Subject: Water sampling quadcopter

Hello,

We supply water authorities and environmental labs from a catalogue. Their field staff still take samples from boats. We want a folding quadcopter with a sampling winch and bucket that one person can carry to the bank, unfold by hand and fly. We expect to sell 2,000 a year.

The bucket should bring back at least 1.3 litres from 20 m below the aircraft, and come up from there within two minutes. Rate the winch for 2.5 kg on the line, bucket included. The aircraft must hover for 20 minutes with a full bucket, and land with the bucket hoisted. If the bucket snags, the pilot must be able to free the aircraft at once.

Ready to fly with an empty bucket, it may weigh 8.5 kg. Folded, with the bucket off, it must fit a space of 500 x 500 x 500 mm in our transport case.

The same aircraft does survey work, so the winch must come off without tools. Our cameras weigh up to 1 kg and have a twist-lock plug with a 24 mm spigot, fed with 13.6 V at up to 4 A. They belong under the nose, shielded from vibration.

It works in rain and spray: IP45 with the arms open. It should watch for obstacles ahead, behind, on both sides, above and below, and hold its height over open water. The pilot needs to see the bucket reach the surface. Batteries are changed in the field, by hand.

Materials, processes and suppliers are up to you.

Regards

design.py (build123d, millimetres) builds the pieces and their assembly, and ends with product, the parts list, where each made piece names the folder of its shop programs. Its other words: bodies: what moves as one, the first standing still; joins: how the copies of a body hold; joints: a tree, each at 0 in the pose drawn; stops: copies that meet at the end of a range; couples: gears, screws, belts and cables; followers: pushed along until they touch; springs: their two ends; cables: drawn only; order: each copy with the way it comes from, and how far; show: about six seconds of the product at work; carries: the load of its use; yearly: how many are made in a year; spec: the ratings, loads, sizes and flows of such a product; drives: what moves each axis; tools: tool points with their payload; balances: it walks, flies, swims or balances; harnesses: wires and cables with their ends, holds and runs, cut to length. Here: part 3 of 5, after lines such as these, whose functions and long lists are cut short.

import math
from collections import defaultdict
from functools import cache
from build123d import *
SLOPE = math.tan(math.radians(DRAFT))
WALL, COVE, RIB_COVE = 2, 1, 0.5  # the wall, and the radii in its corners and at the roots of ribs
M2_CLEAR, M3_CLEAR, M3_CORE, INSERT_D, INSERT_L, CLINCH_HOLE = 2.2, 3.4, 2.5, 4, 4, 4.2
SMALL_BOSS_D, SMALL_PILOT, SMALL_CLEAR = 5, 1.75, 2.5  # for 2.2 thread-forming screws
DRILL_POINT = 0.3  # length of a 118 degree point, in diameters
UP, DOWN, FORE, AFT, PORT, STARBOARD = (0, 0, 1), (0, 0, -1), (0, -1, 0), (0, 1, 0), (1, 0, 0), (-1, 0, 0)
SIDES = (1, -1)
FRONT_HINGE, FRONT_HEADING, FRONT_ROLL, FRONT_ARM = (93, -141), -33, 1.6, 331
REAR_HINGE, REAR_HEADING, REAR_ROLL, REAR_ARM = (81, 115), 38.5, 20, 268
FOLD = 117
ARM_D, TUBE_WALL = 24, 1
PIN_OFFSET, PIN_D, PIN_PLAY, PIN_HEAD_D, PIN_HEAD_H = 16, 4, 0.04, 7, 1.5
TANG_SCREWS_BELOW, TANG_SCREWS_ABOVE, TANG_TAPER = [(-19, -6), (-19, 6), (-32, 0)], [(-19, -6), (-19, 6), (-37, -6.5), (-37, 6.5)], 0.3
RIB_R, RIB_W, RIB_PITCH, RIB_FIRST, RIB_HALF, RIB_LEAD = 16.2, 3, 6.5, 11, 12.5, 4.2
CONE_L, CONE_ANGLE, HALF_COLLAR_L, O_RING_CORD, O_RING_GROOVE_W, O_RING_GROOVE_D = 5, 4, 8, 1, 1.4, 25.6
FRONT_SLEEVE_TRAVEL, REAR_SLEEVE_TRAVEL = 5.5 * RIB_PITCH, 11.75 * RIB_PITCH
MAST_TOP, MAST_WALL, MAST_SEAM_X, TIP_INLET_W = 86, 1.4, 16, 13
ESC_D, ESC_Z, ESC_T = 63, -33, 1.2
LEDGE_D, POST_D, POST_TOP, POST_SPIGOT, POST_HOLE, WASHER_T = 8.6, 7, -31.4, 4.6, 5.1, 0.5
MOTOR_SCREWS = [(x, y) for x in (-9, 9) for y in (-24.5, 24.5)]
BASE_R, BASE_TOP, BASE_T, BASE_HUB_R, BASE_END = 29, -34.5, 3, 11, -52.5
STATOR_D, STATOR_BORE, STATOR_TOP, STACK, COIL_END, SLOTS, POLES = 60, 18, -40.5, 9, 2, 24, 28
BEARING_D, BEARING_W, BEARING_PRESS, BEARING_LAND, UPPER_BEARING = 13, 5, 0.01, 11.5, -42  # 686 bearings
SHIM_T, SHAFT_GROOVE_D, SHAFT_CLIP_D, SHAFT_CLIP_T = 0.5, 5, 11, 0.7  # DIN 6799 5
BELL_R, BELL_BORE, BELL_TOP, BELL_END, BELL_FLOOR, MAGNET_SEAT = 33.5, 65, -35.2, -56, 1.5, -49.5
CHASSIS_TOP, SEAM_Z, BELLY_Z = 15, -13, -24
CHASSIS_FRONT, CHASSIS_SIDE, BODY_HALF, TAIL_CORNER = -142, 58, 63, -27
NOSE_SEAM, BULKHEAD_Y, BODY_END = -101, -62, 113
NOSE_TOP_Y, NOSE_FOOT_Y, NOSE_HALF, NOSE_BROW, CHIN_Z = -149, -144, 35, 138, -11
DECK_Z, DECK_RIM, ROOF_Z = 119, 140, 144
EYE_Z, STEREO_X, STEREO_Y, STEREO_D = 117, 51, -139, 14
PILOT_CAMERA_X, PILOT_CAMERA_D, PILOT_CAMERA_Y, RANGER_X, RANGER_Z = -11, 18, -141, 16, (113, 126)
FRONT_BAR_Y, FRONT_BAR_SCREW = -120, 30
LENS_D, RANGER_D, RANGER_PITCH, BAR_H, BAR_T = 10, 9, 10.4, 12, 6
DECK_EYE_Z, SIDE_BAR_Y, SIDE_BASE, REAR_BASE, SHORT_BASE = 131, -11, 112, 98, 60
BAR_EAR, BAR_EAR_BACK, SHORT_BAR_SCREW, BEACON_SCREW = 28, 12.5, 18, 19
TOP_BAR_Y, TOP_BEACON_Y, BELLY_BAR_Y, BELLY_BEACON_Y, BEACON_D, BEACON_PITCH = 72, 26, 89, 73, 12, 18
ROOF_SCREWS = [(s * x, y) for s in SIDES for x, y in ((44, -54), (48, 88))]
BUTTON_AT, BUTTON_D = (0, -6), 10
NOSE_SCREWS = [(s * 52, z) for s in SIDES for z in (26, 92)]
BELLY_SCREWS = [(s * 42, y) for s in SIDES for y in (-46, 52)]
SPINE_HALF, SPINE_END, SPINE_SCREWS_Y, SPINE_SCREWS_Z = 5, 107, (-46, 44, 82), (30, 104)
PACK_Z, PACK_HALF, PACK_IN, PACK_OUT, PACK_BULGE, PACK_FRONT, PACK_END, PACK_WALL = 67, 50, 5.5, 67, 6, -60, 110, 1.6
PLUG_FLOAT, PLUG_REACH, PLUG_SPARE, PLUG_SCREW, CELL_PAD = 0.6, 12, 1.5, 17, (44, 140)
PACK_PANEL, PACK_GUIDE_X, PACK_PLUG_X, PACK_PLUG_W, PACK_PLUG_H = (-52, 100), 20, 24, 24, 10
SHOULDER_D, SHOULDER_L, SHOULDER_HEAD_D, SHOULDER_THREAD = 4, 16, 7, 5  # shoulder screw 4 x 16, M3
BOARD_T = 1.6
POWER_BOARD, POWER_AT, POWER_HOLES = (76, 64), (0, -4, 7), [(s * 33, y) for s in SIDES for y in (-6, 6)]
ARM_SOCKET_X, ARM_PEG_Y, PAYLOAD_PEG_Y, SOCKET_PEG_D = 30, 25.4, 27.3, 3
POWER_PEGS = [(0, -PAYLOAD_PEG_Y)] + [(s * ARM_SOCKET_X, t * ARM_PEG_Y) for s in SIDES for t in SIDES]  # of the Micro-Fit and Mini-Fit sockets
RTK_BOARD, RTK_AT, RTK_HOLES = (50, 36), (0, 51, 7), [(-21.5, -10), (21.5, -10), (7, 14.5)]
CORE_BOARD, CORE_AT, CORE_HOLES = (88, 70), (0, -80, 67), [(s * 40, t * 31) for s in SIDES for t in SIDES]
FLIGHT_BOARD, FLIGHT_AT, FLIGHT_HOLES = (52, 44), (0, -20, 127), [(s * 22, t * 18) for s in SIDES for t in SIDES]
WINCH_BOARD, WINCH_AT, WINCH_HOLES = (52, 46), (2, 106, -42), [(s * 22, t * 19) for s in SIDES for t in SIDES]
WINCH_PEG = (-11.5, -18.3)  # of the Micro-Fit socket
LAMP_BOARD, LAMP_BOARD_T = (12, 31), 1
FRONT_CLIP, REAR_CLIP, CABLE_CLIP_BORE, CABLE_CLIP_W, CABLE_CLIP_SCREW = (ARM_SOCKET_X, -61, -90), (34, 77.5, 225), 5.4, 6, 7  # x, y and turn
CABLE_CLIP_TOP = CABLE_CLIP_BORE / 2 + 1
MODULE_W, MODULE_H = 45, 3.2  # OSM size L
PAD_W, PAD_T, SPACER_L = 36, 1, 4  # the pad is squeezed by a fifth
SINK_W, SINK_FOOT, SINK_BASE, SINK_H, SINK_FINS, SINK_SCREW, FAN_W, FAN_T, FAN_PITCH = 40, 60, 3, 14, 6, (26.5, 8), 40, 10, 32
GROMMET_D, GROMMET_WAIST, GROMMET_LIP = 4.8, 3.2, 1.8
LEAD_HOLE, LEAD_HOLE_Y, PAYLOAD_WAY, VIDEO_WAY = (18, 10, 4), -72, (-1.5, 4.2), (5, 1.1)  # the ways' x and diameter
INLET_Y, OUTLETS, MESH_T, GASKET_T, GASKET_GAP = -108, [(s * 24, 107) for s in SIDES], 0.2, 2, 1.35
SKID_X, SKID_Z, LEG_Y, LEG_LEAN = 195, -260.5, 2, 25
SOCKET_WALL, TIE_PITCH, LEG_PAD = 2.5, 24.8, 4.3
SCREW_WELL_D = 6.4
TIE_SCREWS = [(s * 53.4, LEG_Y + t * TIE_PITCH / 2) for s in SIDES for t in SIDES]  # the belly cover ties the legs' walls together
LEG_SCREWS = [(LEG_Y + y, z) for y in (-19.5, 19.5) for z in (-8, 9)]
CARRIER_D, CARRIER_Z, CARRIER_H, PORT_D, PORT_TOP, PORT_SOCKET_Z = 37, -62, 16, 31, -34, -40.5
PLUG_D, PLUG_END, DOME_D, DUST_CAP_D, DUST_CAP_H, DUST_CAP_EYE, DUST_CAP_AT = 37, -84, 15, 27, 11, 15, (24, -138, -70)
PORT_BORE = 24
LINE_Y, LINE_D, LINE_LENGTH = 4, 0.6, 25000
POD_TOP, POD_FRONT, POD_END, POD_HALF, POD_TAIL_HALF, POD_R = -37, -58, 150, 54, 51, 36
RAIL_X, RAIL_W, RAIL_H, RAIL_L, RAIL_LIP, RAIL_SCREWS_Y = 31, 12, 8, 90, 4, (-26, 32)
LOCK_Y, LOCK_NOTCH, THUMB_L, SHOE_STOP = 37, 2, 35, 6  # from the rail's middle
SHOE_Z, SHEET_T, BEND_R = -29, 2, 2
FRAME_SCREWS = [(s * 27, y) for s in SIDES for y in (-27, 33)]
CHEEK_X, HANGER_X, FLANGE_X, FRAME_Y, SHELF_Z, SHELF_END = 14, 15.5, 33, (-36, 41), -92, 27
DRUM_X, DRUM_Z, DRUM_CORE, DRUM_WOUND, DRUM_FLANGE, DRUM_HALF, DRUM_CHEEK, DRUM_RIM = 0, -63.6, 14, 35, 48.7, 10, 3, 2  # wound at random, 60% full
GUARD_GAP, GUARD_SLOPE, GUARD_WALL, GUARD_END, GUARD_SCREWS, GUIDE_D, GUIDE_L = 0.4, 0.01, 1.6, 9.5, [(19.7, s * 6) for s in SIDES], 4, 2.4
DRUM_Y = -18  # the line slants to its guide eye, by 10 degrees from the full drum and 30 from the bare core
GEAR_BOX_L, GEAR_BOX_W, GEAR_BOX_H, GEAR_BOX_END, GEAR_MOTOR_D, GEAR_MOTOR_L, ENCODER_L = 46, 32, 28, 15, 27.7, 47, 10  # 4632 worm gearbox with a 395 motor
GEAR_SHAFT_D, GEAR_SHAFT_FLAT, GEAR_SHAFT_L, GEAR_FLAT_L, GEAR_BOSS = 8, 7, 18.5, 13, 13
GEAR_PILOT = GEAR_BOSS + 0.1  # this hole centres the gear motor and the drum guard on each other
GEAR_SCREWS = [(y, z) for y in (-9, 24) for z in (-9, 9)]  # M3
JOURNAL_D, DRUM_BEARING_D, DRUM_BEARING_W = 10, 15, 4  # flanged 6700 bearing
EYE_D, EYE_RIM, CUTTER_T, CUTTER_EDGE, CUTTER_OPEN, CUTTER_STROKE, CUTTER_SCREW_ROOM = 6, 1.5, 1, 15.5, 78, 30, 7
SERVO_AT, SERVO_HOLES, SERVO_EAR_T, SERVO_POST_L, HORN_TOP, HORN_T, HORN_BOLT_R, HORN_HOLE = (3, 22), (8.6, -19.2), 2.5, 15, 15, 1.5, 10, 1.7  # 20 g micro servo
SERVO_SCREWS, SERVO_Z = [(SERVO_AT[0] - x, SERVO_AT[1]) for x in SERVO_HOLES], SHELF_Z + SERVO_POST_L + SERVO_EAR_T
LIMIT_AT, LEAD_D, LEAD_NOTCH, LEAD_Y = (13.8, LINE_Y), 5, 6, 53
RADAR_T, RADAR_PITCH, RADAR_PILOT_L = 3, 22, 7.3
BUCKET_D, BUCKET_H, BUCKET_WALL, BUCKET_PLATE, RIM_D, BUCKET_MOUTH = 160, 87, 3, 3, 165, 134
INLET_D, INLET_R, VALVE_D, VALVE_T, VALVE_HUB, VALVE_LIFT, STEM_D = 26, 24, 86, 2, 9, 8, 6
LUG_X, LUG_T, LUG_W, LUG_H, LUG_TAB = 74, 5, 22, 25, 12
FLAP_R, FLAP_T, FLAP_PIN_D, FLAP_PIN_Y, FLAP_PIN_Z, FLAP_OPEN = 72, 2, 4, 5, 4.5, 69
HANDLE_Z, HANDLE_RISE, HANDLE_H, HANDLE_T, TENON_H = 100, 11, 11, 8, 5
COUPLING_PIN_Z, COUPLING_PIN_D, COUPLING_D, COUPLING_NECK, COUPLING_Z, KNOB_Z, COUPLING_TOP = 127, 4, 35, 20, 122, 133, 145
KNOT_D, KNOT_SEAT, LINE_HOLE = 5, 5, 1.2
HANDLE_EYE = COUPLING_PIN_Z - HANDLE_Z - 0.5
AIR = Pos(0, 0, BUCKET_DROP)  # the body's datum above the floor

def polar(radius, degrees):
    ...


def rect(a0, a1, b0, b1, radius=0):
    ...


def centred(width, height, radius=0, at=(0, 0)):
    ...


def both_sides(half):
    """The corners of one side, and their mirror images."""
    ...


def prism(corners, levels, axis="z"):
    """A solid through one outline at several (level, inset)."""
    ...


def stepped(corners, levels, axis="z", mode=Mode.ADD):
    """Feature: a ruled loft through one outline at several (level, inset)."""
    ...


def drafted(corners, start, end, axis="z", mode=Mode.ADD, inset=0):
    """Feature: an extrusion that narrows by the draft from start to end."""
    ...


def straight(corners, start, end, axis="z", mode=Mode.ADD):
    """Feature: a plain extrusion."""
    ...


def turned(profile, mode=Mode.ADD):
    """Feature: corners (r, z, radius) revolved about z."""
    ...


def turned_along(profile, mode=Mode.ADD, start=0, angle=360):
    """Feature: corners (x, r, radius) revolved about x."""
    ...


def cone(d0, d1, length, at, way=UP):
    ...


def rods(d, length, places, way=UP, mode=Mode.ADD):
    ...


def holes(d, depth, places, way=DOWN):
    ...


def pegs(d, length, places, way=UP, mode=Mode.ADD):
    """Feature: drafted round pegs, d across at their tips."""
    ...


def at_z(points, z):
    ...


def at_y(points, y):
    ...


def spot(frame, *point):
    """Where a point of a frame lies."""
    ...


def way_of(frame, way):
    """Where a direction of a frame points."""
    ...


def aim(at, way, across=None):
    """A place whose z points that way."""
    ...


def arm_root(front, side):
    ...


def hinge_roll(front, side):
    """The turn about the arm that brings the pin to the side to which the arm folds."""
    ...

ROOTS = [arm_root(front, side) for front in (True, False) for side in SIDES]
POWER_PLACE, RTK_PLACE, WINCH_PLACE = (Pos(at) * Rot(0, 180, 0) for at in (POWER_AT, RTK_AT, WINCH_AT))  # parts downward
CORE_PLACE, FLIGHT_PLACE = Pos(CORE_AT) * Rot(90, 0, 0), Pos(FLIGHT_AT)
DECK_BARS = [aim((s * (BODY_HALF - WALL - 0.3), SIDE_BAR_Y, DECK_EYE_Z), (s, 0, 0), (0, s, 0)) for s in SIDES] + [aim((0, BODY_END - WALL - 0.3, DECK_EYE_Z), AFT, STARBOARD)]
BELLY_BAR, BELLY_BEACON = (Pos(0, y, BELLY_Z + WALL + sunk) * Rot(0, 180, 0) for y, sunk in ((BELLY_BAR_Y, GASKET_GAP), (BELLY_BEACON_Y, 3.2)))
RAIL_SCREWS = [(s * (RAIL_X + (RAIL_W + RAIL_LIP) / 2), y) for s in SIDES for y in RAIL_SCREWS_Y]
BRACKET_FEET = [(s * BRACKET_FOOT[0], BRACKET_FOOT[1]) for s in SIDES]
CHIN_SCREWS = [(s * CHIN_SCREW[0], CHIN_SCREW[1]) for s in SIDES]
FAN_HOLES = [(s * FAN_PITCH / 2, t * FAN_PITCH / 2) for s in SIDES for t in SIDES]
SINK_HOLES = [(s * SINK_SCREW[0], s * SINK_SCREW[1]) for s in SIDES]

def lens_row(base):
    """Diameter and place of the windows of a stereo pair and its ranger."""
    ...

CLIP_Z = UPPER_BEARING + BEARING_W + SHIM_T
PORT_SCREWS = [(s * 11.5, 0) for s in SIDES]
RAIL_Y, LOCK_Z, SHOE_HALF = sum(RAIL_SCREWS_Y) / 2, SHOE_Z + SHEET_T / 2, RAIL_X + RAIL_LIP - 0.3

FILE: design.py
@cache
def make_shoe():
    """The plate that slides in the rails until its shoulders meet their ends; the thumb screw then enters its notch and presses it into the far rail"""
    with BuildPart() as shoe:
        with BuildSketch():
            with Locations((0, SHOE_STOP / 2)):
                RectangleRounded(2 * SHOE_HALF, RAIL_L + SHOE_STOP, 3)
            with Locations((0, (RAIL_L + SHOE_STOP) / 2)):
                RectangleRounded(2 * (RAIL_X + RAIL_W), SHOE_STOP, 1.5)
            RectangleRounded(42, RAIL_L - 26, 8, mode=Mode.SUBTRACT)
            with Locations((SHOE_HALF, LOCK_Y)):
                Rectangle(2 * LOCK_NOTCH, M3_CLEAR + 0.4, mode=Mode.SUBTRACT)
            with Locations([(x, y - RAIL_Y) for x, y in FRAME_SCREWS]):
                Circle(M3_CLEAR / 2, mode=Mode.SUBTRACT)
        extrude(amount=SHEET_T)
    return shoe.part


GUARD_NUTS = [(-CHEEK_X - SHEET_T, DRUM_Y + y, DRUM_Z - down) for down, y in GUARD_SCREWS]


def hanger_section(side, cheek):
    """The flange under the lid and the bend into a cheek, from the cheek's outer face round to its inner face."""
    inner, outer = side * cheek, side * (cheek + SHEET_T)
    return [(outer, POD_TOP - SHEET_T, BEND_R), (side * FLANGE_X, POD_TOP - SHEET_T), (side * FLANGE_X, POD_TOP), (inner, POD_TOP, BEND_R + SHEET_T)]


def flange_screws(side):
    return [(x, y) for x, y in FRAME_SCREWS if x * side > 0]


@cache
def make_winch_frame():
    """A Z of sheet: flange, the cheek for the gear motor, and a shelf for eye, cutter and limit switch"""
    with BuildPart() as frame:
        straight(hanger_section(-1, CHEEK_X) + [(-CHEEK_X, SHELF_Z, BEND_R), (SHELF_END, SHELF_Z), (SHELF_END, SHELF_Z - SHEET_T), (-CHEEK_X - SHEET_T, SHELF_Z - SHEET_T, BEND_R + SHEET_T)], *FRAME_Y, "y")
        holes(GEAR_PILOT, SHEET_T, [(-CHEEK_X, DRUM_Y, DRUM_Z)], STARBOARD)
        holes(M3_CLEAR, SHEET_T, [(-CHEEK_X, DRUM_Y + y, DRUM_Z + z) for y, z in GEAR_SCREWS], STARBOARD)
        holes(CLINCH_HOLE, SHEET_T, GUARD_NUTS, PORT)
        holes(EYE_D + 0.1, SHEET_T, at_z([(0, LINE_Y), LIMIT_AT], SHELF_Z))
        holes(CUTTER_SCREW_ROOM, SHEET_T, [(*SERVO_AT, SHELF_Z)])
        holes(M2_CLEAR, SHEET_T, at_z(SERVO_SCREWS, SHELF_Z))
        holes(CLINCH_HOLE, SHEET_T, at_z(flange_screws(-1), POD_TOP))
    return frame.part


HANGER_CHEEK = [(FRAME_Y[0], POD_TOP + 1), (FRAME_Y[0], DRUM_Z - 13, 8), (DRUM_Y + 14, DRUM_Z - 13, 8), (DRUM_Y + 30, POD_TOP - 13, 8), (FRAME_Y[1], POD_TOP - 13, 3), (FRAME_Y[1], POD_TOP + 1)]


@cache
def make_bearing_hanger():
    """Carries the drum's far end"""
    with BuildPart() as hanger:
        straight(hanger_section(1, HANGER_X) + [(HANGER_X, SHELF_Z), (HANGER_X + SHEET_T, SHELF_Z)], *FRAME_Y, "y")
        straight(HANGER_CHEEK, 0, FLANGE_X, "x", Mode.INTERSECT)
        holes(DRUM_BEARING_D - BEARING_PRESS, SHEET_T, [(HANGER_X, DRUM_Y, DRUM_Z)], PORT)
        holes(CLINCH_HOLE, SHEET_T, at_z(flange_screws(1), POD_TOP))
    return hanger.part


JOURNAL_START, JOURNAL_END = HANGER_X - DRUM_X - 0.8, HANGER_X - DRUM_X + DRUM_BEARING_W
DRUM_NOSE = GEAR_SHAFT_L - GEAR_FLAT_L - CHEEK_X - SHEET_T - DRUM_X  # on the shoulder of the shaft's flat
ANCHOR_R = DRUM_CORE / 2 + 1.5


@cache
def make_drum():
    """Its bore has the flat of the gear motor's shaft; the line is knotted through one flange"""
    flange, core, root, rim = DRUM_FLANGE / 2, DRUM_CORE / 2, DRUM_HALF - DRUM_CHEEK, DRUM_HALF - DRUM_RIM
    with BuildPart() as drum:
        turned([(0, DRUM_NOSE), (core - 1, DRUM_NOSE), (core - 0.9, -DRUM_HALF), (flange, -DRUM_HALF), (flange, -rim), (core, -root), (core, root), (flange, rim), (flange, DRUM_HALF), (5.75, DRUM_HALF), (5.7, JOURNAL_START),
                (JOURNAL_D / 2, JOURNAL_START), (JOURNAL_D / 2, JOURNAL_END - 0.5), (JOURNAL_D / 2 - 0.5, JOURNAL_END), (3.2, JOURNAL_END), (3, 5), (0, 5)])
        with BuildSketch(Plane.XY.offset(DRUM_NOSE)):
            Circle(GEAR_SHAFT_D / 2 + 0.13)
            with Locations((GEAR_SHAFT_FLAT + 0.13, 0)):
                Rectangle(GEAR_SHAFT_D, GEAR_SHAFT_D, mode=Mode.SUBTRACT)
        extrude(amount=GEAR_FLAT_L + 0.3, taper=0.55, mode=Mode.SUBTRACT)
        holes(LINE_HOLE, DRUM_CHEEK, [(ANCHOR_R, 0, DRUM_HALF)])
    return drum.part


# In the drum's frame, whose x points down
GUIDE_AT = (DRUM_Z - SHELF_Z - EYE_RIM - CUTTER_T - 0.1, LINE_Y - DRUM_Y, -DRUM_X)
GUARD_WINDOW = rect(9, 19.5, -5.5, 5.5, 2), [(12, 0.2), (DRUM_FLANGE / 2 + 4, 0)]


@cache
def make_drum_guard(as_moulded=False):
    """A cup that runs closer to the flanges than the line is thick, so that slack turns stay on the drum and its spray off the board.
    Its ledge carries the guide eye and keeps the cutter down on its anvil"""
    back, bore, (under, reach, _) = -CHEEK_X - DRUM_X, DRUM_FLANGE / 2 + GUARD_GAP, GUIDE_AT
    at = lambda r, z: (r + z * GUARD_SLOPE, z)
    with BuildPart() as guard:
        turned([(0, back - 0.8), (GEAR_BOSS / 2, back - 0.8), (GEAR_BOSS / 2, back), at(bore + GUARD_WALL, back), at(bore + GUARD_WALL, GUARD_END), (0, GUARD_END)])
        ledge = [(under, 4), (under, reach + 3.5), (under - GUIDE_L, reach + 3.5), (under - GUIDE_L, 14.5), (19, 14.5), (19, 4)]
        stepped(ledge, [(z, -z * GUARD_SLOPE) for z in (back, GUARD_END)])
        turned([(0, back + GUARD_WALL), (*at(bore, back + GUARD_WALL), GUARD_WALL / 2), at(bore, GUARD_END), (0, GUARD_END)], Mode.SUBTRACT)
        stepped(*GUARD_WINDOW, "y", Mode.SUBTRACT)
        holes(GEAR_SHAFT_D + 2, 3, [(0, 0, back + GUARD_WALL)])
        holes(SCREW_WELL_D, 2.2, [(z, y, back) for y, z in GEAR_SCREWS], UP)
        holes(M3_CLEAR, GUARD_WALL, at_z(GUARD_SCREWS, back), UP)
        if not as_moulded:
            holes(GUIDE_D + 0.1, GUIDE_L + 1, [Vector(GUIDE_AT) + Vector(0.5, 0)], STARBOARD)
    return guard.part


CUTTER_HEEL, CUTTER_TIP, CUTTER_BEVEL, HORN_TURN = 3, 14.5, 25, 45


@cache
def make_cutter():
    """Its edge slices aslant across the eye's top face, where the line can't give way"""
    run = CUTTER_T / math.tan(math.radians(CUTTER_BEVEL))
    with BuildPart() as cutter:
        straight([(-4.5, -4, 3), (3, -4, 3), (CUTTER_TIP, CUTTER_EDGE - 3), (CUTTER_TIP, CUTTER_EDGE), (CUTTER_HEEL, CUTTER_EDGE), (-4.5, 4, 3)], 0, CUTTER_T)
        straight([(CUTTER_EDGE, 0), (CUTTER_EDGE, CUTTER_T), (CUTTER_EDGE - run, CUTTER_T)], 0, CUTTER_TIP, "x", Mode.SUBTRACT)
        holes(M2_CLEAR, CUTTER_T, [(0, 0, CUTTER_T)])
        holes(HORN_HOLE, CUTTER_T, [(*polar(HORN_BOLT_R, HORN_TURN), CUTTER_T)])
    return cutter.part


@cache
def make_coupling():
    """The knob on the line's end, forked over the handle's lug. The line's knot lies in its bore."""
    knob, top, r = KNOB_Z - COUPLING_Z, COUPLING_TOP - COUPLING_Z, COUPLING_D / 2
    with BuildPart() as coupling:
        turned([(0, 0), (COUPLING_NECK / 2, 0), (COUPLING_NECK / 2, knob), (r - 1.5, knob), (r, knob + 1.5), (r, top - 3), (r - 3, top), (0, top)])
        straight(centred(COUPLING_NECK + 2, HANDLE_T + 0.4), 0, knob - 0.5, mode=Mode.SUBTRACT)
        holes(KNOT_D, top - KNOT_SEAT, [(0, 0, 0)], UP)
        add(cone(KNOT_D, 0, KNOT_D * DRILL_POINT, (0, 0, top - KNOT_SEAT)), mode=Mode.SUBTRACT)
        holes(LINE_HOLE, top, [(0, 0, top)])
        holes(COUPLING_PIN_D + 0.1, COUPLING_NECK, [(0, -COUPLING_NECK / 2, COUPLING_PIN_Z - COUPLING_Z)], AFT)
    return coupling.part


@cache
def make_handle():
    """Drawn flat, y up from the underside of its ends."""
    top, tenon = HANDLE_RISE + HANDLE_H, (HANDLE_H - TENON_H) / 2
    half = [(38, HANDLE_RISE, 4), (46, 0, 8), (LUG_X, 0), (LUG_X, tenon), (RIM_D / 2, tenon), (RIM_D / 2, tenon + TENON_H), (LUG_X, tenon + TENON_H), (LUG_X, HANDLE_H),
            (52, HANDLE_H, 4), (44, top, 8), (5, top), (5, COUPLING_PIN_Z - HANDLE_Z + 5.3, 4.5)]
    with BuildPart() as handle:
        straight(both_sides(half), 0, HANDLE_T)
        holes(COUPLING_PIN_D + 1, HANDLE_T, [(0, HANDLE_EYE, HANDLE_T)])
    return handle.part


@cache
def make_bucket_wall():
    with BuildPart() as wall:
        turned(rect(BUCKET_D / 2 - BUCKET_WALL, BUCKET_D / 2, 0, BUCKET_H - 2 * BUCKET_PLATE))
    return wall.part


@cache
def make_bucket_floor():
    with BuildPart() as floor:
        with BuildSketch():
            Circle(BUCKET_D / 2)
            Circle(STEM_D / 2 - 0.45, mode=Mode.SUBTRACT)
            with PolarLocations(INLET_R, 4, 45):
                Circle(INLET_D / 2, mode=Mode.SUBTRACT)
        extrude(amount=BUCKET_PLATE)
    return floor.part


@cache
def make_bucket_rim():
    with BuildPart() as rim:
        with BuildSketch():
            Circle(RIM_D / 2)
            Circle(BUCKET_MOUTH / 2, mode=Mode.SUBTRACT)
            with GridLocations(2 * LUG_X + LUG_T, 0, 2, 1):
                Rectangle(LUG_T + 0.15, LUG_TAB + 0.15, mode=Mode.SUBTRACT)
        extrude(amount=BUCKET_PLATE)
    return rim.part


@cache
def make_bucket_lug():
    """Drawn flat, y up from the rim. It takes the handle's tenon and the flaps' pins."""
    with BuildPart() as lug:
        straight(both_sides([(LUG_TAB / 2, -BUCKET_PLATE), (LUG_TAB / 2, 0), (LUG_W / 2, 0), (LUG_W / 2 - 1, LUG_H, 4)]), 0, LUG_T)
        straight(centred(HANDLE_T + 0.2, TENON_H + 0.2, at=(0, HANDLE_Z - BUCKET_H + HANDLE_H / 2 - 0.1)), 0, LUG_T, mode=Mode.SUBTRACT)
        holes(FLAP_PIN_D + 0.3, LUG_T, [(s * FLAP_PIN_Y, FLAP_PIN_Z, LUG_T) for s in SIDES])
    return lug.part


@cache
def make_flap():
    """Half of the lid, about its pins' axis. The pip on top meets the handle before the flap can stand upright."""
    with BuildPart() as flap:
        with BuildSketch(Plane.XY.offset(-FLAP_PIN_Z)):
            with Locations((0, -FLAP_PIN_Y)):
                Circle(FLAP_R)
            with Locations((0, 0.6 - FLAP_PIN_Y + 3)):
                Rectangle(2 * FLAP_R, FLAP_R, align=(Align.CENTER, Align.MIN), mode=Mode.INTERSECT)
        extrude(amount=FLAP_T)
        for side in SIDES:
            drafted(rect(side * (FLAP_R - 3), side * (LUG_X - 0.2), -2.3, 2.3, 0.5), -FLAP_PIN_Z, 2.3)
            rods(FLAP_PIN_D, LUG_T + 1, [(side * (LUG_X - 1), 0, 0)], (side, 0, 0))
        straight([(0, -FLAP_PIN_Z), (-3, 1.2 - FLAP_PIN_Z), (-3, -FLAP_PIN_Z)], -LUG_X, LUG_X, "x", Mode.SUBTRACT)  # the heel clears the rim
        pegs(3.6, 12.5, [(0, 26, FLAP_T - FLAP_PIN_Z)])
    return flap.part


@cache
def make_valve_disc():
    """Lifts off the inlets while the bucket sinks; the water's weight presses it tight again"""
    bore = STEM_D / 2 + 0.2
    with BuildPart() as disc:
        turned([(bore + 0.1, 0), (VALVE_D / 2, 0), (VALVE_D / 2 - 0.1, VALVE_T), (bore + 2.2, VALVE_T, 1), (bore + 2, VALVE_HUB), (bore, VALVE_HUB)])
    return disc.part


STEM_PROFILE = [(0, -BUCKET_PLATE), (STEM_D / 2 - 0.5, -BUCKET_PLATE), (STEM_D / 2 - 0.5, 0), (STEM_D / 2, 0), (STEM_D / 2, VALVE_HUB + VALVE_LIFT),
                (5, VALVE_HUB + VALVE_LIFT), (5, VALVE_HUB + VALVE_LIFT + 2), (0, VALVE_HUB + VALVE_LIFT + 2)]


@cache
def make_valve_stem():
    with BuildPart() as stem:
        turned(STEM_PROFILE)
    return stem.part


# ======================================================================== boards and cooling

def bare_board(size, mounts, hole, thickness=BOARD_T, socket_pegs=()):
    with BuildPart() as board:
        with BuildSketch():
            RectangleRounded(*size, 3)
            for at in [*mounts, *socket_pegs]:
                with Locations(at):
                    Circle((hole if at in mounts else SOCKET_PEG_D) / 2, mode=Mode.SUBTRACT)
        extrude(amount=thickness)
    return board.part


def make_power_board():
    return bare_board(POWER_BOARD, POWER_HOLES, 3.2, socket_pegs=POWER_PEGS)


def make_core_board():
    return bare_board(CORE_BOARD, CORE_HOLES + SINK_HOLES, 3.2)


def make_flight_board():
    return bare_board(FLIGHT_BOARD, FLIGHT_HOLES, GROMMET_WAIST)


def make_rtk_board():
    return bare_board(RTK_BOARD, RTK_HOLES, 2.7)


def make_winch_board():
    return bare_board(WINCH_BOARD, WINCH_HOLES, 2.7, socket_pegs=[WINCH_PEG])


@cache
def make_lamp_board():
    return bare_board(LAMP_BOARD, [], 0, LAMP_BOARD_T)


PHASE_HOLE_X, PHASE_HOLE_D = -21.5, 9


@cache
def make_speed_controller():
    with BuildPart() as board:
        rods(ESC_D, ESC_T, [(0, 0, 0)])
        holes(POST_D + 0.2, ESC_T, at_z(MOTOR_SCREWS, ESC_T))
        holes(PHASE_HOLE_D, ESC_T, [(PHASE_HOLE_X, 0, ESC_T)])
    return board.part


def sink_section():
    """Thin fins between two thick ones that take the fan's screws, on a foot that reaches past the module."""
    inner, fin = FAN_PITCH / 2 - 2.6, 1.1
    gap = (2 * inner - (SINK_FINS - 1) * fin) / SINK_FINS
    comb = [corner for k in range(SINK_FINS) for x in [inner - k * (gap + fin)] for corner in ((x, SINK_H), (x, SINK_BASE), (x - gap, SINK_BASE), (x - gap, SINK_H))]
    return [*both_sides([(1 - SINK_W / 2, SINK_H), (1 - SINK_W / 2, SINK_BASE), (-SINK_FOOT / 2, SINK_BASE), (-SINK_FOOT / 2, 0)]), *comb]


@cache
def make_heat_sink():
    with BuildPart() as sink:
        straight(sink_section(), -SINK_W / 2, SINK_W / 2, "y")
        holes(3, SINK_H, at_z(FAN_HOLES, SINK_H) + at_z(SINK_HOLES, SINK_BASE))
    return sink.part


# ======================================================================== bought parts

@cache
def make_button_screw(length, d=3):
    """ISO 7380."""
    r, head, high = d / 2, 0.95 * d, 0.55 * d
    with BuildPart() as screw:
        turned([(0, -length), (r - 0.35, -length), (r, 0.35 - length), (r, 0), (head, 0), (head, d / 10), (2 * d / 3, high, r), (0, high)])
        with BuildSketch(Plane.XY.offset(d / 5)):
            RegularPolygon(d / 3, 6, major_radius=False)
        extrude(amount=2, mode=Mode.SUBTRACT)
    return screw.part


@cache
def make_shoulder_screw():
    tip = -SHOULDER_L - SHOULDER_THREAD
    with BuildPart() as screw:
        turned([(0, tip), (1.2, tip), (1.5, tip + 0.3), (1.5, -SHOULDER_L), (SHOULDER_D / 2 - 0.01, -SHOULDER_L), (SHOULDER_D / 2 - 0.01, 0), (SHOULDER_HEAD_D / 2, 0), (SHOULDER_HEAD_D / 2, 3, 0.4), (0, 3)])
        with BuildSketch(Plane.XY.offset(1)):
            RegularPolygon(1, 6, major_radius=False)
        extrude(amount=2, mode=Mode.SUBTRACT)
    return screw.part


@cache
def make_flanged_insert():
    with BuildPart() as insert:
        turned([(1.5, -INSERT_L), (INSERT_D / 2, -INSERT_L), (INSERT_D / 2, 0), (3.25, 0), (3.25, 0.8), (1.5, 0.8)])
    return insert.part


@cache
def make_grommet():
    lip, waist = GROMMET_D / 2, GROMMET_WAIST / 2
    with BuildPart() as grommet:
        turned([(1.1, -GROMMET_LIP), (lip, -GROMMET_LIP, 0.4), (lip, 0), (waist, 0), (waist, BOARD_T), (lip, BOARD_T), (lip, BOARD_T + GROMMET_LIP, 0.4), (1.1, BOARD_T + GROMMET_LIP)])
    return grommet.part


@cache
def make_clinch_nut():
    with BuildPart() as nut:
        turned([(1.5, -0.9), (CLINCH_HOLE / 2, -0.9), (CLINCH_HOLE / 2, 0), (3.15, 0), (3.15, 1.5), (1.5, 1.5)])
    return nut.part


@cache
def make_o_ring():
    with BuildPart() as ring:
        Torus((ARM_D + O_RING_CORD) / 2, O_RING_CORD / 2)
    return ring.part


@cache
def make_pan_screw(d, length, point=0.8):
    """A cross-recessed pan head screw; point is the length of its tip, in diameters."""
    head, high = 0.95 * d, 0.83 * d
    with BuildPart() as screw:
        turned([(0, -length), (d / 2 * (1 - point), -length), (d / 2, point * d - length), (d / 2, 0), (head, 0), (head, high, high / 2), (0, high)])
        for size in ((d, d / 5), (d / 5, d)):
            straight(centred(*size), high / 2, high, mode=Mode.SUBTRACT)
    return screw.part


@cache
def make_ring(bore, outside, thickness, start=0):
    """Washers, shims, spacers, inserts and the rings of bearings."""
    with BuildPart() as ring:
        turned(rect(bore / 2, outside / 2, start, start + thickness))
    return ring.part


@cache
def make_e_clip(groove, outside, thickness):
    with BuildPart() as clip:
        add(make_ring(groove, outside, thickness))
        straight([(0, -0.35 * groove), (outside, -0.6 * groove), (outside, 0.6 * groove), (0, 0.35 * groove)], 0, thickness, mode=Mode.SUBTRACT)
    return clip.part


@cache
def make_flanged_outer_ring():
    with BuildPart() as ring:
        turned([(6.2, 0), (8.25, 0), (8.25, 0.8), (DRUM_BEARING_D / 2, 0.8), (DRUM_BEARING_D / 2, DRUM_BEARING_W), (6.2, DRUM_BEARING_W)])
    return ring.part


@cache
def make_cable_clip():
    with BuildPart() as clip:
        turned_along(rect(-CABLE_CLIP_W / 2, CABLE_CLIP_W / 2, 0, CABLE_CLIP_TOP))
        straight(rect(-CABLE_CLIP_W / 2, CABLE_CLIP_W / 2, 0.5, CABLE_CLIP_SCREW + 3), CABLE_CLIP_TOP - 2, CABLE_CLIP_TOP)
        holes(CABLE_CLIP_BORE, CABLE_CLIP_W, [(-CABLE_CLIP_W / 2, 0, 0)], PORT)
        holes(SMALL_CLEAR, 2, [(0, CABLE_CLIP_SCREW, CABLE_CLIP_TOP)])
    return clip.part


@cache
def make_thumb_screw():
    """M3, with the head of DIN 653."""
    with BuildPart() as screw:
        turned([(0, -THUMB_L), (1.5, -THUMB_L), (1.5, 0), (6, 0, 0.5), (6, 2.5, 0.5), (0, 2.5)])
    return screw.part


@cache
def make_detent_pin():
    r = COUPLING_PIN_D / 2
    with BuildPart() as pin:
        turned([(0, -COUPLING_NECK - 4), (r, -COUPLING_NECK - 4, 0.8), (r, 0), (4, 0), (4, 2.5, 0.8), (1.6, 2.5), (1.6, 1.5), (0, 1.5)])
        with Locations((r - 0.5, 0, -COUPLING_NECK - 0.8)):
            Sphere(0.95)
    return pin.part


@cache
def make_stator():
    with BuildPart() as stator:
        turned(rect(STATOR_BORE / 2, STATOR_D / 2, -STACK, 0))
        turned(rect(19, STATOR_D / 2 - 1.5, -STACK - COIL_END, COIL_END, 1.5))
        with BuildSketch(Plane.XY.offset(3)):
            with PolarLocations(26, SLOTS, 180 / SLOTS):
                Rectangle(11, 1)
            with PolarLocations(14.8, 6):
                Circle(3)
        extrude(amount=-STACK - 6, mode=Mode.SUBTRACT)
    return stator.part


@cache
def make_magnet_ring():
    with BuildPart() as ring:
        with BuildSketch():
            Circle(BELL_BORE / 2 - 0.03)
            Circle(STATOR_D / 2 + 0.3, mode=Mode.SUBTRACT)
            with PolarLocations(STATOR_D / 2 + 0.5, POLES):
                Rectangle(2, 1.4, mode=Mode.SUBTRACT)
        extrude(amount=STACK + 2)
    return ring.part


def lenses(windows, length):
    """Feature: lens barrels, each with its glass sunk in the front."""
    for d, x, y in windows:
        rods(d - 0.3, length, [(x, y, 0)])
        add(cone(d - 2, d / 2, 0.8, (x, y, length), DOWN), mode=Mode.SUBTRACT)


@cache
def make_deck_bar(base):
    """A stereo pair and an infrared ranger on one bracket; the lenses look along z."""
    with BuildPart() as bar:
        straight(centred(base + 11, BAR_H, 2), -BAR_T, 0)
        lenses([(d, x, 0) for d, x in lens_row(base)], 3)
        for side in SIDES:
            straight(rect(side * BAR_EAR - 3.5, side * BAR_EAR + 3.5, -BAR_EAR_BACK - 3, -BAR_T), -1, 1, "y")
            holes(SMALL_CLEAR, 2, [(side * BAR_EAR, -1, -BAR_EAR_BACK)], AFT)
    return bar.part


def sunk_screw_holes(pitch):
    holes(SMALL_CLEAR, BAR_T, [(s * pitch, 0, 0) for s in SIDES])
    holes(4.8, BAR_T - 2, [(s * pitch, 0, 0) for s in SIDES])


@cache
def make_short_bar():
    with BuildPart() as bar:
        straight(centred(SHORT_BASE + 11, BAR_H, 2), -BAR_T, 0)
        lenses([(d, x, 0) for d, x in lens_row(SHORT_BASE)], 3.6)
        sunk_screw_holes(SHORT_BAR_SCREW)
    return bar.part


@cache
def make_beacon():
    with BuildPart() as beacon:
        straight(centred(2 * BEACON_SCREW + 8, BEACON_D + 2, 2), -BAR_T, 0)
        rods(BEACON_D - 0.3, 7.5, [(s * BEACON_PITCH / 2, 0, 0) for s in SIDES])
        fillet(beacon.edges().group_by(Axis.Z)[-1], 4.5)
        sunk_screw_holes(BEACON_SCREW)
    return beacon.part

@cache
def make_front_bar():
    with BuildPart() as bar:
        straight(centred(2 * STEREO_X + STEREO_D, STEREO_D, 6.5), -2, 0)
        straight(centred(30, 10), -BAR_T, -2)
        lenses([(STEREO_D, s * STEREO_X, 0) for s in SIDES], FRONT_BAR_Y - STEREO_Y - 0.8)
        straight(centred(12, 25, 2, (RANGER_X, sum(RANGER_Z) / 2 - EYE_Z)), 0, 24)
        lenses([(RANGER_D + 1, RANGER_X, z - EYE_Z) for z in RANGER_Z], FRONT_BAR_Y - NOSE_TOP_Y - 0.5)
        holes(SMALL_CLEAR, 2, [(s * FRONT_BAR_SCREW, 0, 0) for s in SIDES])
    return bar.part


@cache
def make_pilot_camera():
    with BuildPart() as camera:
        straight(centred(32, 24, 3), -2, 0)
        straight(centred(19, 19, 2), -14, -2)
        lenses([(PILOT_CAMERA_D, 0, 0)], PILOT_CAMERA_Y - NOSE_TOP_Y)
        holes(SMALL_CLEAR, 2, [(s * 13, -s * 9, 0) for s in SIDES])
    return camera.part


CELL_HALF = PACK_HALF - PACK_WALL - GASKET_GAP


@cache
def make_cell_block():
    """Twelve pouch cells with their heater, management board and blade socket."""
    inner = PACK_WALL + 2.2
    with BuildPart() as block:
        straight(rect(PACK_IN + inner, PACK_OUT - 2.6, -CELL_HALF, CELL_HALF, 3), PACK_FRONT + inner, PACK_END - inner, "y")
        straight(centred(PACK_PLUG_W + 0.4, PACK_PLUG_H + 0.4, at=(PACK_PLUG_X, 0)), PACK_FRONT, BULKHEAD_Y + PLUG_REACH + PLUG_SPARE, "y", Mode.SUBTRACT)
        straight([(PACK_OUT - 12, PACK_FRONT), (PACK_OUT, PACK_FRONT), (PACK_OUT, PACK_FRONT + 12)], -PACK_HALF, PACK_HALF, mode=Mode.SUBTRACT)
    return block.part


@cache
def make_pack_plug():
    """Its blades point along z through the bulkhead; its leads are led downward. It floats on two grommets."""
    with BuildPart() as plug:
        straight(centred(40, PACK_PLUG_H + 2, 2), -GROMMET_LIP - BOARD_T, -GROMMET_LIP)
        straight(centred(PACK_PLUG_W, PACK_PLUG_H, 1), -8, PLUG_REACH + 6)
        chamfer(plug.edges().group_by(Axis.Z)[-1], 0.8)
        holes(GROMMET_WAIST, BOARD_T, [(s * PLUG_SCREW, 0, -GROMMET_LIP) for s in SIDES])
    return plug.part


@cache
def make_slab(width, length, thickness):
    with BuildPart() as slab:
        straight(centred(width, length), 0, thickness)
    return slab.part


@cache
def make_fan_frame():
    with BuildPart() as frame:
        straight(centred(FAN_W, FAN_W, 3.4), 0, FAN_T)
        holes(FAN_W - 2.6, FAN_T, [(0, 0, FAN_T)])
        rods(21, 2, [(0, 0, 0)])
        add([prism(rect(9, FAN_W / 2 - 0.6, -1.5, 1.5), [(0, 0), (2, 0)]).rotate(Axis.Z, angle) for angle in (30, 150, 270)])
        holes(3.5, FAN_T, at_z(FAN_HOLES, FAN_T))
    return frame.part


@cache
def make_fan_rotor():
    with BuildPart() as rotor:
        rods(21, FAN_T - 2.6, [(0, 0, 2.1)])
        vane = prism([(-3.6, 3), (-2.8, 3), (3.6, 9), (2.8, 9)], [(9, 0), (17.6, 0)], "x")
        add([vane.rotate(Axis.Z, k * 360 / 7) for k in range(7)])
    return rotor.part


@cache
def make_gimbal_socket():
    top = CARRIER_Z + CARRIER_H - WALL
    with BuildPart() as socket:
        turned([(0, PORT_TOP), (8, PORT_TOP, 2), (8, top), (PORT_D / 2, top), (PORT_D / 2, CARRIER_Z - 1), (PORT_BORE / 2, CARRIER_Z - 1), (PORT_BORE / 2, CARRIER_Z + 5), (0, CARRIER_Z + 5)])
        holes(3, 6, at_z(PORT_SCREWS, top))
        straight(centred(7.2, 7.2, at=(0, PORT_SOCKET_Z)), 1, 8, "y", Mode.SUBTRACT)  # Micro-Fit 2 x 2
    return socket.part


@cache
def make_winch_plug():
    with BuildPart() as plug:
        turned([(0, CARRIER_Z + 5), (PORT_BORE / 2 - 0.05, CARRIER_Z + 5), (PORT_BORE / 2 - 0.05, CARRIER_Z - 1), (PLUG_D / 2, CARRIER_Z - 1, 1), (PLUG_D / 2, PLUG_END, 1.5), (0, PLUG_END)])
        holes(6, CARRIER_Z - PLUG_END - 6, at_z([polar(PLUG_D / 2 + 2.3, angle) for angle in range(15, 360, 30)], PLUG_END + 3), UP)  # flutes
        straight(rect(-9, 9, 0, 36, 4), PLUG_END + 0.5, PLUG_END + 13)  # the lead's outlet
        holes(DOME_D + 0.1, 6, [(0, 0, PLUG_END)], UP)
    return plug.part


@cache
def make_sampler_camera():
    with BuildPart() as camera:
        turned([(0, 6), (DOME_D / 2, 6), (DOME_D / 2, -7, 6), (0, -7)])
    return camera.part


GEAR_MOTOR_END = GEAR_BOX_L - GEAR_BOX_END + GEAR_MOTOR_L


@cache
def make_gear_motor():
    """The output's axis is z, its mounting face z = 0; motor and encoder lie along y."""
    with BuildPart() as motor:
        straight(rect(-GEAR_BOX_W / 2, GEAR_BOX_W / 2, -GEAR_BOX_END, GEAR_BOX_L - GEAR_BOX_END, 3), -GEAR_BOX_H, 0)
        rods(GEAR_BOSS, 1, [(0, 0, 0)])
        rods(GEAR_MOTOR_D, GEAR_MOTOR_L, [(0, GEAR_MOTOR_END, -GEAR_BOX_H / 2)], FORE)
        rods(GEAR_MOTOR_D - 2, ENCODER_L, [(0, GEAR_MOTOR_END, -GEAR_BOX_H / 2)], AFT)
        holes(GEAR_SHAFT_D + 0.1, 22, [(0, 0, 1)])
        holes(3, 6, [(z, y, 0) for y, z in GEAR_SCREWS])
    return motor.part


@cache
def make_gear_shaft():
    with BuildPart() as shaft:
        rods(GEAR_SHAFT_D, GEAR_SHAFT_L + 20.9, [(0, 0, -20.9)])
        chamfer(shaft.edges().filter_by(GeomType.CIRCLE), 0.4)
        straight(centred(GEAR_SHAFT_D, GEAR_SHAFT_D, at=(GEAR_SHAFT_FLAT, 0)), GEAR_SHAFT_L - GEAR_FLAT_L, GEAR_SHAFT_L, mode=Mode.SUBTRACT)
    return shaft.part


@cache
def make_servo():
    with BuildPart() as servo:
        straight(rect(-16.7, 6.1, -6.1, 6.1, 1), -15.9, 6.8)
        straight(rect(-21.4, 10.8, -6.1, 6.1, 1), 0, SERVO_EAR_T)
        rods(11.6, 4, [(0, 0, 6.8)])
        holes(4.9, 5, [(0, 0, 10.8)])
        holes(2.05, SERVO_EAR_T, [(x, 0, SERVO_EAR_T) for x in SERVO_HOLES])
    return servo.part


@cache
def make_servo_output():
    """The splined shaft with its one-armed horn."""
    with BuildPart() as output:
        turned([(0, 5.9), (2.4, 5.9), (2.4, 11.3), (3.6, 11.3), (3.6, HORN_TOP), (0, HORN_TOP)])
        straight(rect(0, HORN_BOLT_R + 4, -2, 2, 1.9), HORN_TOP - HORN_T, HORN_TOP)
        holes(2, 6, [(0, 0, HORN_TOP)])
        holes(HORN_HOLE, HORN_T, [(HORN_BOLT_R, 0, HORN_TOP)])
    return output.part


@cache
def make_line_eye():
    """The line runs on its round throat; the square edge above, the cutter's anvil, lies clear of it."""
    with BuildPart() as eye:
        turned([(1.5, EYE_RIM), (4, EYE_RIM), (4, 0), (EYE_D / 2 - 0.05, 0), (EYE_D / 2 - 0.05, -4), (0.7, -4, 1.4)])
    return eye.part


@cache
def make_guide_eye():
    with BuildPart() as eye:
        turned([(GUIDE_D / 2, 0), (GUIDE_D / 2, GUIDE_L), (0.7, GUIDE_L, 1.2), (0.7, 0, 0.6)])
    return eye.part


@cache
def make_wound_line():
    core, top, root = DRUM_CORE / 2, (DRUM_WOUND - LINE_D) / 2, DRUM_HALF - DRUM_CHEEK
    half = root + (DRUM_CHEEK - DRUM_RIM) * (top - core) / (DRUM_FLANGE / 2 - core)
    with BuildPart() as line:
        turned([(core, -root), (top, -half), (top, half), (core, root)])
    return line.part


@cache
def make_limit_switch():
    with BuildPart() as switch:
        turned([(0, 9), (4, 9), (4, 0), (3, 0), (3, -7), (1.55, -7), (1.55, 0), (0, 0)])
    return switch.part


@cache
def make_limit_plunger():
    with BuildPart() as plunger:
        turned([(0, -1.5), (1.5, -1.5), (1.5, -10, 1), (0, -10)])
    return plunger.part


@cache
def make_hexagon(across, thread, length):
    """Nuts and standoffs."""
    with BuildPart() as nut:
        with BuildSketch():
            RegularPolygon(across / 2, 6, major_radius=False)
            Circle(thread / 2, mode=Mode.SUBTRACT)
        extrude(amount=length)
    return nut.part


@cache
def make_radar():
    """It ranges through the pod's floor and reports each echo apart. The winch board drops the bucket's, which follows the line paid out"""
    with BuildPart() as radar:
        straight(centred(30, 16, 2), 0, RADAR_T)
        straight(centred(14, 14, 1), RADAR_T, RADAR_T + 3)
        holes(SMALL_CLEAR, RADAR_T, [(s * RADAR_PITCH / 2, 0, RADAR_T) for s in SIDES])
    return radar.part


ANTENNA_X, ANTENNA_FOOT = 17, 36


@cache
def make_radio_antenna():
    with BuildPart() as antenna:
        straight(centred(12, 2, at=(ANTENNA_X, 0)), ANTENNA_FOOT, MAST_TOP - MAST_WALL)
        straight(centred(12, 10, 1, (ANTENNA_X, 0)), MAST_TOP - MAST_WALL - 2, MAST_TOP - MAST_WALL)
    return antenna.part


@cache
def make_rtk_antenna():
    with BuildPart() as antenna:
        rods(44, 1.6, [(0, 0, 0)])
        straight(centred(30, 30, 3), 1.6, 7.6)
        straight(centred(24, 24, 3), 7.6, 12.6)
    return antenna.part


# ======================================================================== where each copy sits, and the order in which it is fitted

PLACES, BODIES = defaultdict(list), defaultdict(list, airframe=[])
JOINS, JOINTS, STOPS, DRIVES = [], [], [], []


def point(frame, *at):
    """A point of a frame on the aircraft, in the product's coordinates."""
    return [round(v, 3) for v in spot(AIR * frame, *at)]


def toward(frame, way):
    return [round(v, 6) for v in way_of(frame, way)]


def place(piece, frame=Location(), body="airframe"):
    """Puts a copy on the aircraft and gives its name."""
    PLACES[piece].append(AIR * frame)
    BODIES[body].append(f"{piece}-{len(PLACES[piece])}")
    return BODIES[body][-1]


def step(copies, way=UP, travel=30, frame=Location()):
    return {"put": [copies] if isinstance(copies, str) else list(copies), "from": toward(frame, way), "travel": travel}


def screws(piece, heads, way, frame=Location(), body="airframe", travel=24):
    """The step that fits fasteners whose heads look that way. Every machine screw has a locking patch that isn't drawn"""
    return step([place(piece, frame * aim(at, way), body) for at in heads], way, travel, frame)


def group(name, first, *steps):
    return {"group": name, "steps": [{"put": [first] if isinstance(first, str) else first}, *steps]}


def joint(name, kind, on, moves, frame, axis=UP, **more):
    JOINTS.append({"name": name, "type": kind, "on": on, "moves": moves, "at": point(frame, 0, 0, 0), "axis": toward(frame, axis), **more})


def stops(name, values, *between):
    STOPS.extend({"joint": name, "at": value, "between": list(between)} for value in values)


BODY = Location()
SINK_PLACE = CORE_PLACE * Pos(0, 0, BOARD_T + SPACER_L)
FAN_PLACE = SINK_PLACE * Pos(0, 0, SINK_H)
FRONT_BAR, PILOT_CAMERA = aim((0, FRONT_BAR_Y, EYE_Z), FORE, PORT), aim((PILOT_CAMERA_X, PILOT_CAMERA_Y, EYE_Z), FORE, PORT)
TOP_BAR, TOP_BEACON = (Pos(0, y, ROOF_Z - WALL - GASKET_GAP) for y in (TOP_BAR_Y, TOP_BEACON_Y))
PACK_PLUGS = [aim((s * PACK_PLUG_X, BULKHEAD_Y - WALL - 4, PACK_Z), AFT, (-s, 0, 0)) for s in SIDES]  # the right one is turned over, like its pack


def fit_board(piece, frame, mounts, screw):
    return [step(place(piece, frame), UP, 40, frame), screws(screw, at_z(mounts, BOARD_T), UP, frame)]


def stuck_on(piece, to, frames):
    """The step that sticks on self-adhesive gaskets or meshes."""
    copies = [place(piece, frame) for frame in frames]
    JOINS.extend([copy, to, "glue"] for copy in copies)
    return step(copies, UP, 10, frames[0])


def fit_lookout(piece, frame, pitch, gasket=None):
    """A short vision bar or a beacon on its posts."""
    unit = place(piece, frame)
    steps = [step(unit, UP, 30, frame), screws("Screw 2.2x6.5", [(side * pitch, 0, 2 - BAR_T) for side in SIDES], UP, frame)]
    return steps + [stuck_on(gasket, unit, [frame])] if gasket else steps


def pressed_in(piece, into, mouths, way, travel=10):
    fitted = screws(piece, mouths, way, travel=travel)
    JOINS.extend([copy, into, "press"] for copy in fitted["put"])
    return fitted


def inserts(into, mouths, way):
    return pressed_in("Insert M3", into, mouths, way)  # knurled, and melted in with a hot tip


def leg_inserts(into, side):
    """Set from inside, so that a landing pulls their flanges against the wall."""
    mouths = [(side * (CHASSIS_SIDE - LEG_PAD - (z - SEAM_Z + 3) * SLOPE), y, z) for y, z in LEG_SCREWS]
    return pressed_in("Flanged insert M3", into, mouths, (-side, 0, 0), 6)


def fit_floating(name, copy, frame, mounts, screw, travel):
    """A board or a plug on rubber grommets."""
    grommets = screws("Grommet", at_z(mounts, 0), UP, frame, travel=8)
    JOINS.extend([grommet, copy, "snap"] for grommet in grommets["put"])
    return [group(name, copy, grommets), step(f"@{name}", UP, travel, frame), screws(screw, at_z(mounts, BOARD_T + GROMMET_LIP), UP, frame)]


def fit_stub(arm):
    arm.stub = place(f"Stub {arm.name}", arm.hinge)
    return [step(arm.stub, DOWN), screws("Screw M3x6", at_z(TANG_SCREWS_ABOVE, CHASSIS_TOP), UP, arm.root, travel=10)]


def fit_body():
    chassis, tower, ceiling = place("Chassis"), place("Tower"), CHASSIS_TOP - WALL
    core, chip, pad = place("Core board", CORE_PLACE), place("Vision processor", CORE_PLACE * Pos(0, 0, BOARD_T)), place("Thermal pad", CORE_PLACE * Pos(0, 0, BOARD_T + MODULE_H))
    fan = [place("Fan frame", FAN_PLACE), place("Fan rotor", FAN_PLACE, "fan")]
    JOINS.extend([[chip, core, "solder"], [pad, chip, "glue"]])
    joint("fan", "hinge", "airframe", "fan", FAN_PLACE)
    DRIVES.append({"joint": "fan", "by": fan, "rated": 0.001, "peak": 0.002, "speed": 36000})
    return [
        {"put": [chassis]},
        *[leg_inserts(chassis, side) for side in SIDES],
        inserts(chassis, at_y(CHIN_SCREWS, CHASSIS_FRONT + 0.3), FORE),
        *[s for arm in ARMS for s in fit_stub(arm)],
        step(place("Spine")), screws("Screw M3x8", [(0, y, ceiling) for y in SPINE_SCREWS_Y], DOWN),
        step(tower, UP, 120), screws("Screw M3x8", [(0, BULKHEAD_Y - WALL, z) for z in SPINE_SCREWS_Z], FORE),
        stuck_on("Vent mesh", tower, [aim(at, FORE, PORT) for at in at_y(OUTLETS, BULKHEAD_Y - WALL)]),
        *[s for name, frame in zip(("left plug", "right plug"), PACK_PLUGS)
          for s in fit_floating(name, place("Pack plug", frame), frame * aim((0, 0, -GROMMET_LIP), DOWN, PORT), [(side * PLUG_SCREW, 0) for side in SIDES], "Screw 2.2x9.5", 60)],
        group("core", core, step(chip, FORE), step(pad, FORE), screws("Sink spacer", at_z(SINK_HOLES, BOARD_T), UP, CORE_PLACE),
              step(place("Heat sink", SINK_PLACE), FORE), screws("Screw M3x10", at_z(SINK_HOLES, 0), DOWN, CORE_PLACE),
              step(fan, FORE), screws("Screw M3x20", at_z(FAN_HOLES, FAN_T), UP, FAN_PLACE)),
        step("@core", FORE, 60), screws("Screw 2.9x9.5", at_z(CORE_HOLES, BOARD_T), UP, CORE_PLACE),
        *fit_board("Power board", POWER_PLACE, POWER_HOLES, "Screw 2.9x8"),
        *fit_board("RTK board", RTK_PLACE, RTK_HOLES, "Screw 2.2x6.5"),
        *fit_lookout("Short vision bar", BELLY_BAR, SHORT_BAR_SCREW, "Bar gasket"), *fit_lookout("Beacon", BELLY_BEACON, BEACON_SCREW),
        step(place("Deck")), screws("Screw M3x8", [(0, y, DECK_Z + WALL) for y in SPINE_SCREWS_Y], UP),
        *[s for piece, bar in zip(("Side vision bar", "Side vision bar", "Rear vision bar"), DECK_BARS)
          for s in ({"put": [place(piece, bar)], "path": [toward(bar, (0, 0, -3.4)), [0, 0, 30]]}, screws("Screw 2.2x6.5", [(side * BAR_EAR, 1, -BAR_EAR_BACK) for side in SIDES], AFT, bar))],
        *fit_floating("flight controller", place("Flight controller", FLIGHT_PLACE), FLIGHT_PLACE, FLIGHT_HOLES, "Stainless screw 2.2x9.5", 40),
        *fit_lookout("Short vision bar", TOP_BAR, SHORT_BAR_SCREW, "Bar gasket"), *fit_lookout("Beacon", TOP_BEACON, BEACON_SCREW, "Beacon gasket"),
    ]


def fit_covers():
    nose, belly, roof, key = place("Nose"), place("Belly cover"), place("Roof"), place("Power key", Pos(*BUTTON_AT, ROOF_Z - WALL))
    grommet = place("Lead grommet", Pos(0, LEAD_HOLE_Y, BELLY_Z))
    JOINS.extend([[key, roof, "glue"], [grommet, belly, "snap"]])
    return [
        group("nose", nose, step(place("Pilot camera", PILOT_CAMERA), AFT, 60), screws("Screw 2.2x6.5", [(s * 13, -s * 9, -2) for s in SIDES], DOWN, PILOT_CAMERA),
              step(place("Front vision bar", FRONT_BAR), AFT, 60), screws("Screw 2.2x6.5", [(s * FRONT_BAR_SCREW, 0, -2) for s in SIDES], DOWN, FRONT_BAR)),
        {"put": ["@nose"], "path": [[0, -2, 0], [0, 0, 2.2], [0, -58, 0]]}, screws("Screw 2.9x9.5", at_y(NOSE_SCREWS, NOSE_SEAM + WALL), AFT, travel=55),
        group("belly", belly, inserts(belly, at_z(RAIL_SCREWS + BRACKET_FEET, BELLY_Z), DOWN), stuck_on("Inlet mesh", belly, [Pos(0, INLET_Y, BELLY_Z + WALL)]),
              stuck_on("Vent mesh", belly, [Pos(0, LEG_Y + k * TIE_PITCH, BELLY_Z + WALL) for k in (-1, 0, 1)])),
        step("@belly", DOWN), screws("Screw 2.9x9.5", at_z(BELLY_SCREWS + TIE_SCREWS, SEAM_Z - WALL), DOWN),
        screws("Screw M3x6", [spot(root, x, y, SEAM_Z - WALL) for root in ROOTS for x, y in TANG_SCREWS_BELOW], DOWN), step(grommet, DOWN, 10),
        group("roof", roof, step(key, DOWN)),
        step("@roof"), screws("Screw 2.2x6.5", at_z(ROOF_SCREWS, ROOF_Z - 2.2), UP),
    ]


class Arm:
    """One arm as it is folded: rotor is the hub's turn, blades are the two blades' swings from their open places."""

    def __init__(self, name, front, side, rotor, blades):
        self.name, self.front, self.side, self.rotor, self.blades = name, front, side, rotor, blades
        self.body, self.fold = f"{name} arm", f"{name} fold"
        self.length, self.travel = (FRONT_ARM, FRONT_SLEEVE_TRAVEL) if front else (REAR_ARM, REAR_SLEEVE_TRAVEL)
        self.spin = -1 if front == (side > 0) else 1  # 1: anticlockwise from above
        self.lock_turn = 360 * self.travel / RIB_PITCH
        self.root = arm_root(front, side)
        self.hinge = self.root * Rot(hinge_roll(front, side), 0, 0)
        self.swung = self.hinge * Pos(0, PIN_OFFSET) * Rot(0, 0, FOLD) * Pos(0, -PIN_OFFSET)
        self.tip = self.swung * Rot(-hinge_roll(front, side), 0, 0) * Pos(self.length, 0)


ARMS = [Arm("front left", True, 1, 105, (91, -96)), Arm("front right", True, -1, 107, (0, 110)),
        Arm("rear left", False, 1, 83, (111, -77.5)), Arm("rear right", False, -1, 97, (77.5, -111))]


def fit_motor(arm):
    tip, on, rotor = arm.tip, arm.body, f"{arm.name} rotor"
    base, arm.stator = place("Motor base", tip, on), place("Stator", tip * Pos(0, 0, STATOR_TOP), on)
    turning = tip * Rot(0, 0, arm.rotor)
    bell, shaft, magnets = place("Motor bell", turning, rotor), place("Motor shaft", turning, rotor), place("Magnet ring", turning * Pos(0, 0, MAGNET_SEAT), rotor)
    upper, lower = ([place("Rotor bearing outer ring", tip * Pos(0, 0, z), on), place("Rotor bearing inner ring", tip * Pos(0, 0, z), rotor)] for z in (UPPER_BEARING, BASE_END))
    insulator, arm.controller = place("Insulating washer", tip * Pos(0, 0, BASE_TOP), on), place("Speed controller", tip * Pos(0, 0, ESC_Z), on)
    JOINS.append([arm.controller, base, "glue"])  # bedded in silicone on the posts' ledges
    JOINS.extend([[arm.stator, base, "glue"], [insulator, base, "glue"], [magnets, bell, "glue"], [shaft, bell, "press"], *[[outer, base, "press"] for outer, _ in (upper, lower)]])
    JOINS.extend([inner, shaft, "press"] for _, inner in (upper, lower))  # a push fit, shut in between the bell's shoulder and the clip
    joint(rotor, "hinge", on, rotor, tip * Pos(0, 0, UPPER_BEARING), (0, 0, arm.spin), after={name: value for name, value in arms_open().items() if name != rotor})
    DRIVES.append({"joint": rotor, "by": [arm.stator, magnets], "rated": 0.7, "peak": 1.3, "speed": 28200, "brake": False})
    return [group(f"{arm.name} bell", bell, step(shaft, UP, 30, tip), step(magnets, UP, 30, tip)),
            group(f"{arm.name} motor", base, step(lower, DOWN, 20, tip), step(arm.stator, DOWN, 30, tip), step(f"@{arm.name} bell", DOWN, 40, tip),
                  step(upper, UP, 20, tip),  # last, so that an anvil backs the lower inner ring while the shaft goes through it
                  step(place("Rotor shim", turning * Pos(0, 0, CLIP_Z - SHIM_T), rotor), UP, 10, tip),
                  {"put": [place("Rotor clip", tip * Pos(0, 0, CLIP_Z), rotor)], "path": [toward(tip, (-12, 0, 0)), toward(tip, (0, 0, 12))]},
                  step(insulator, UP, 10, tip), step(arm.controller, UP, 20, tip))]


BLADES_ASIDE = {"rear left rotor": -120, "rear right rotor": -120}  # the folded rear blades lie across the front arms


def arms_open(front_only=False):
    return {**BLADES_ASIDE, **{arm.fold: FOLD for arm in ARMS if arm.front or not front_only}}
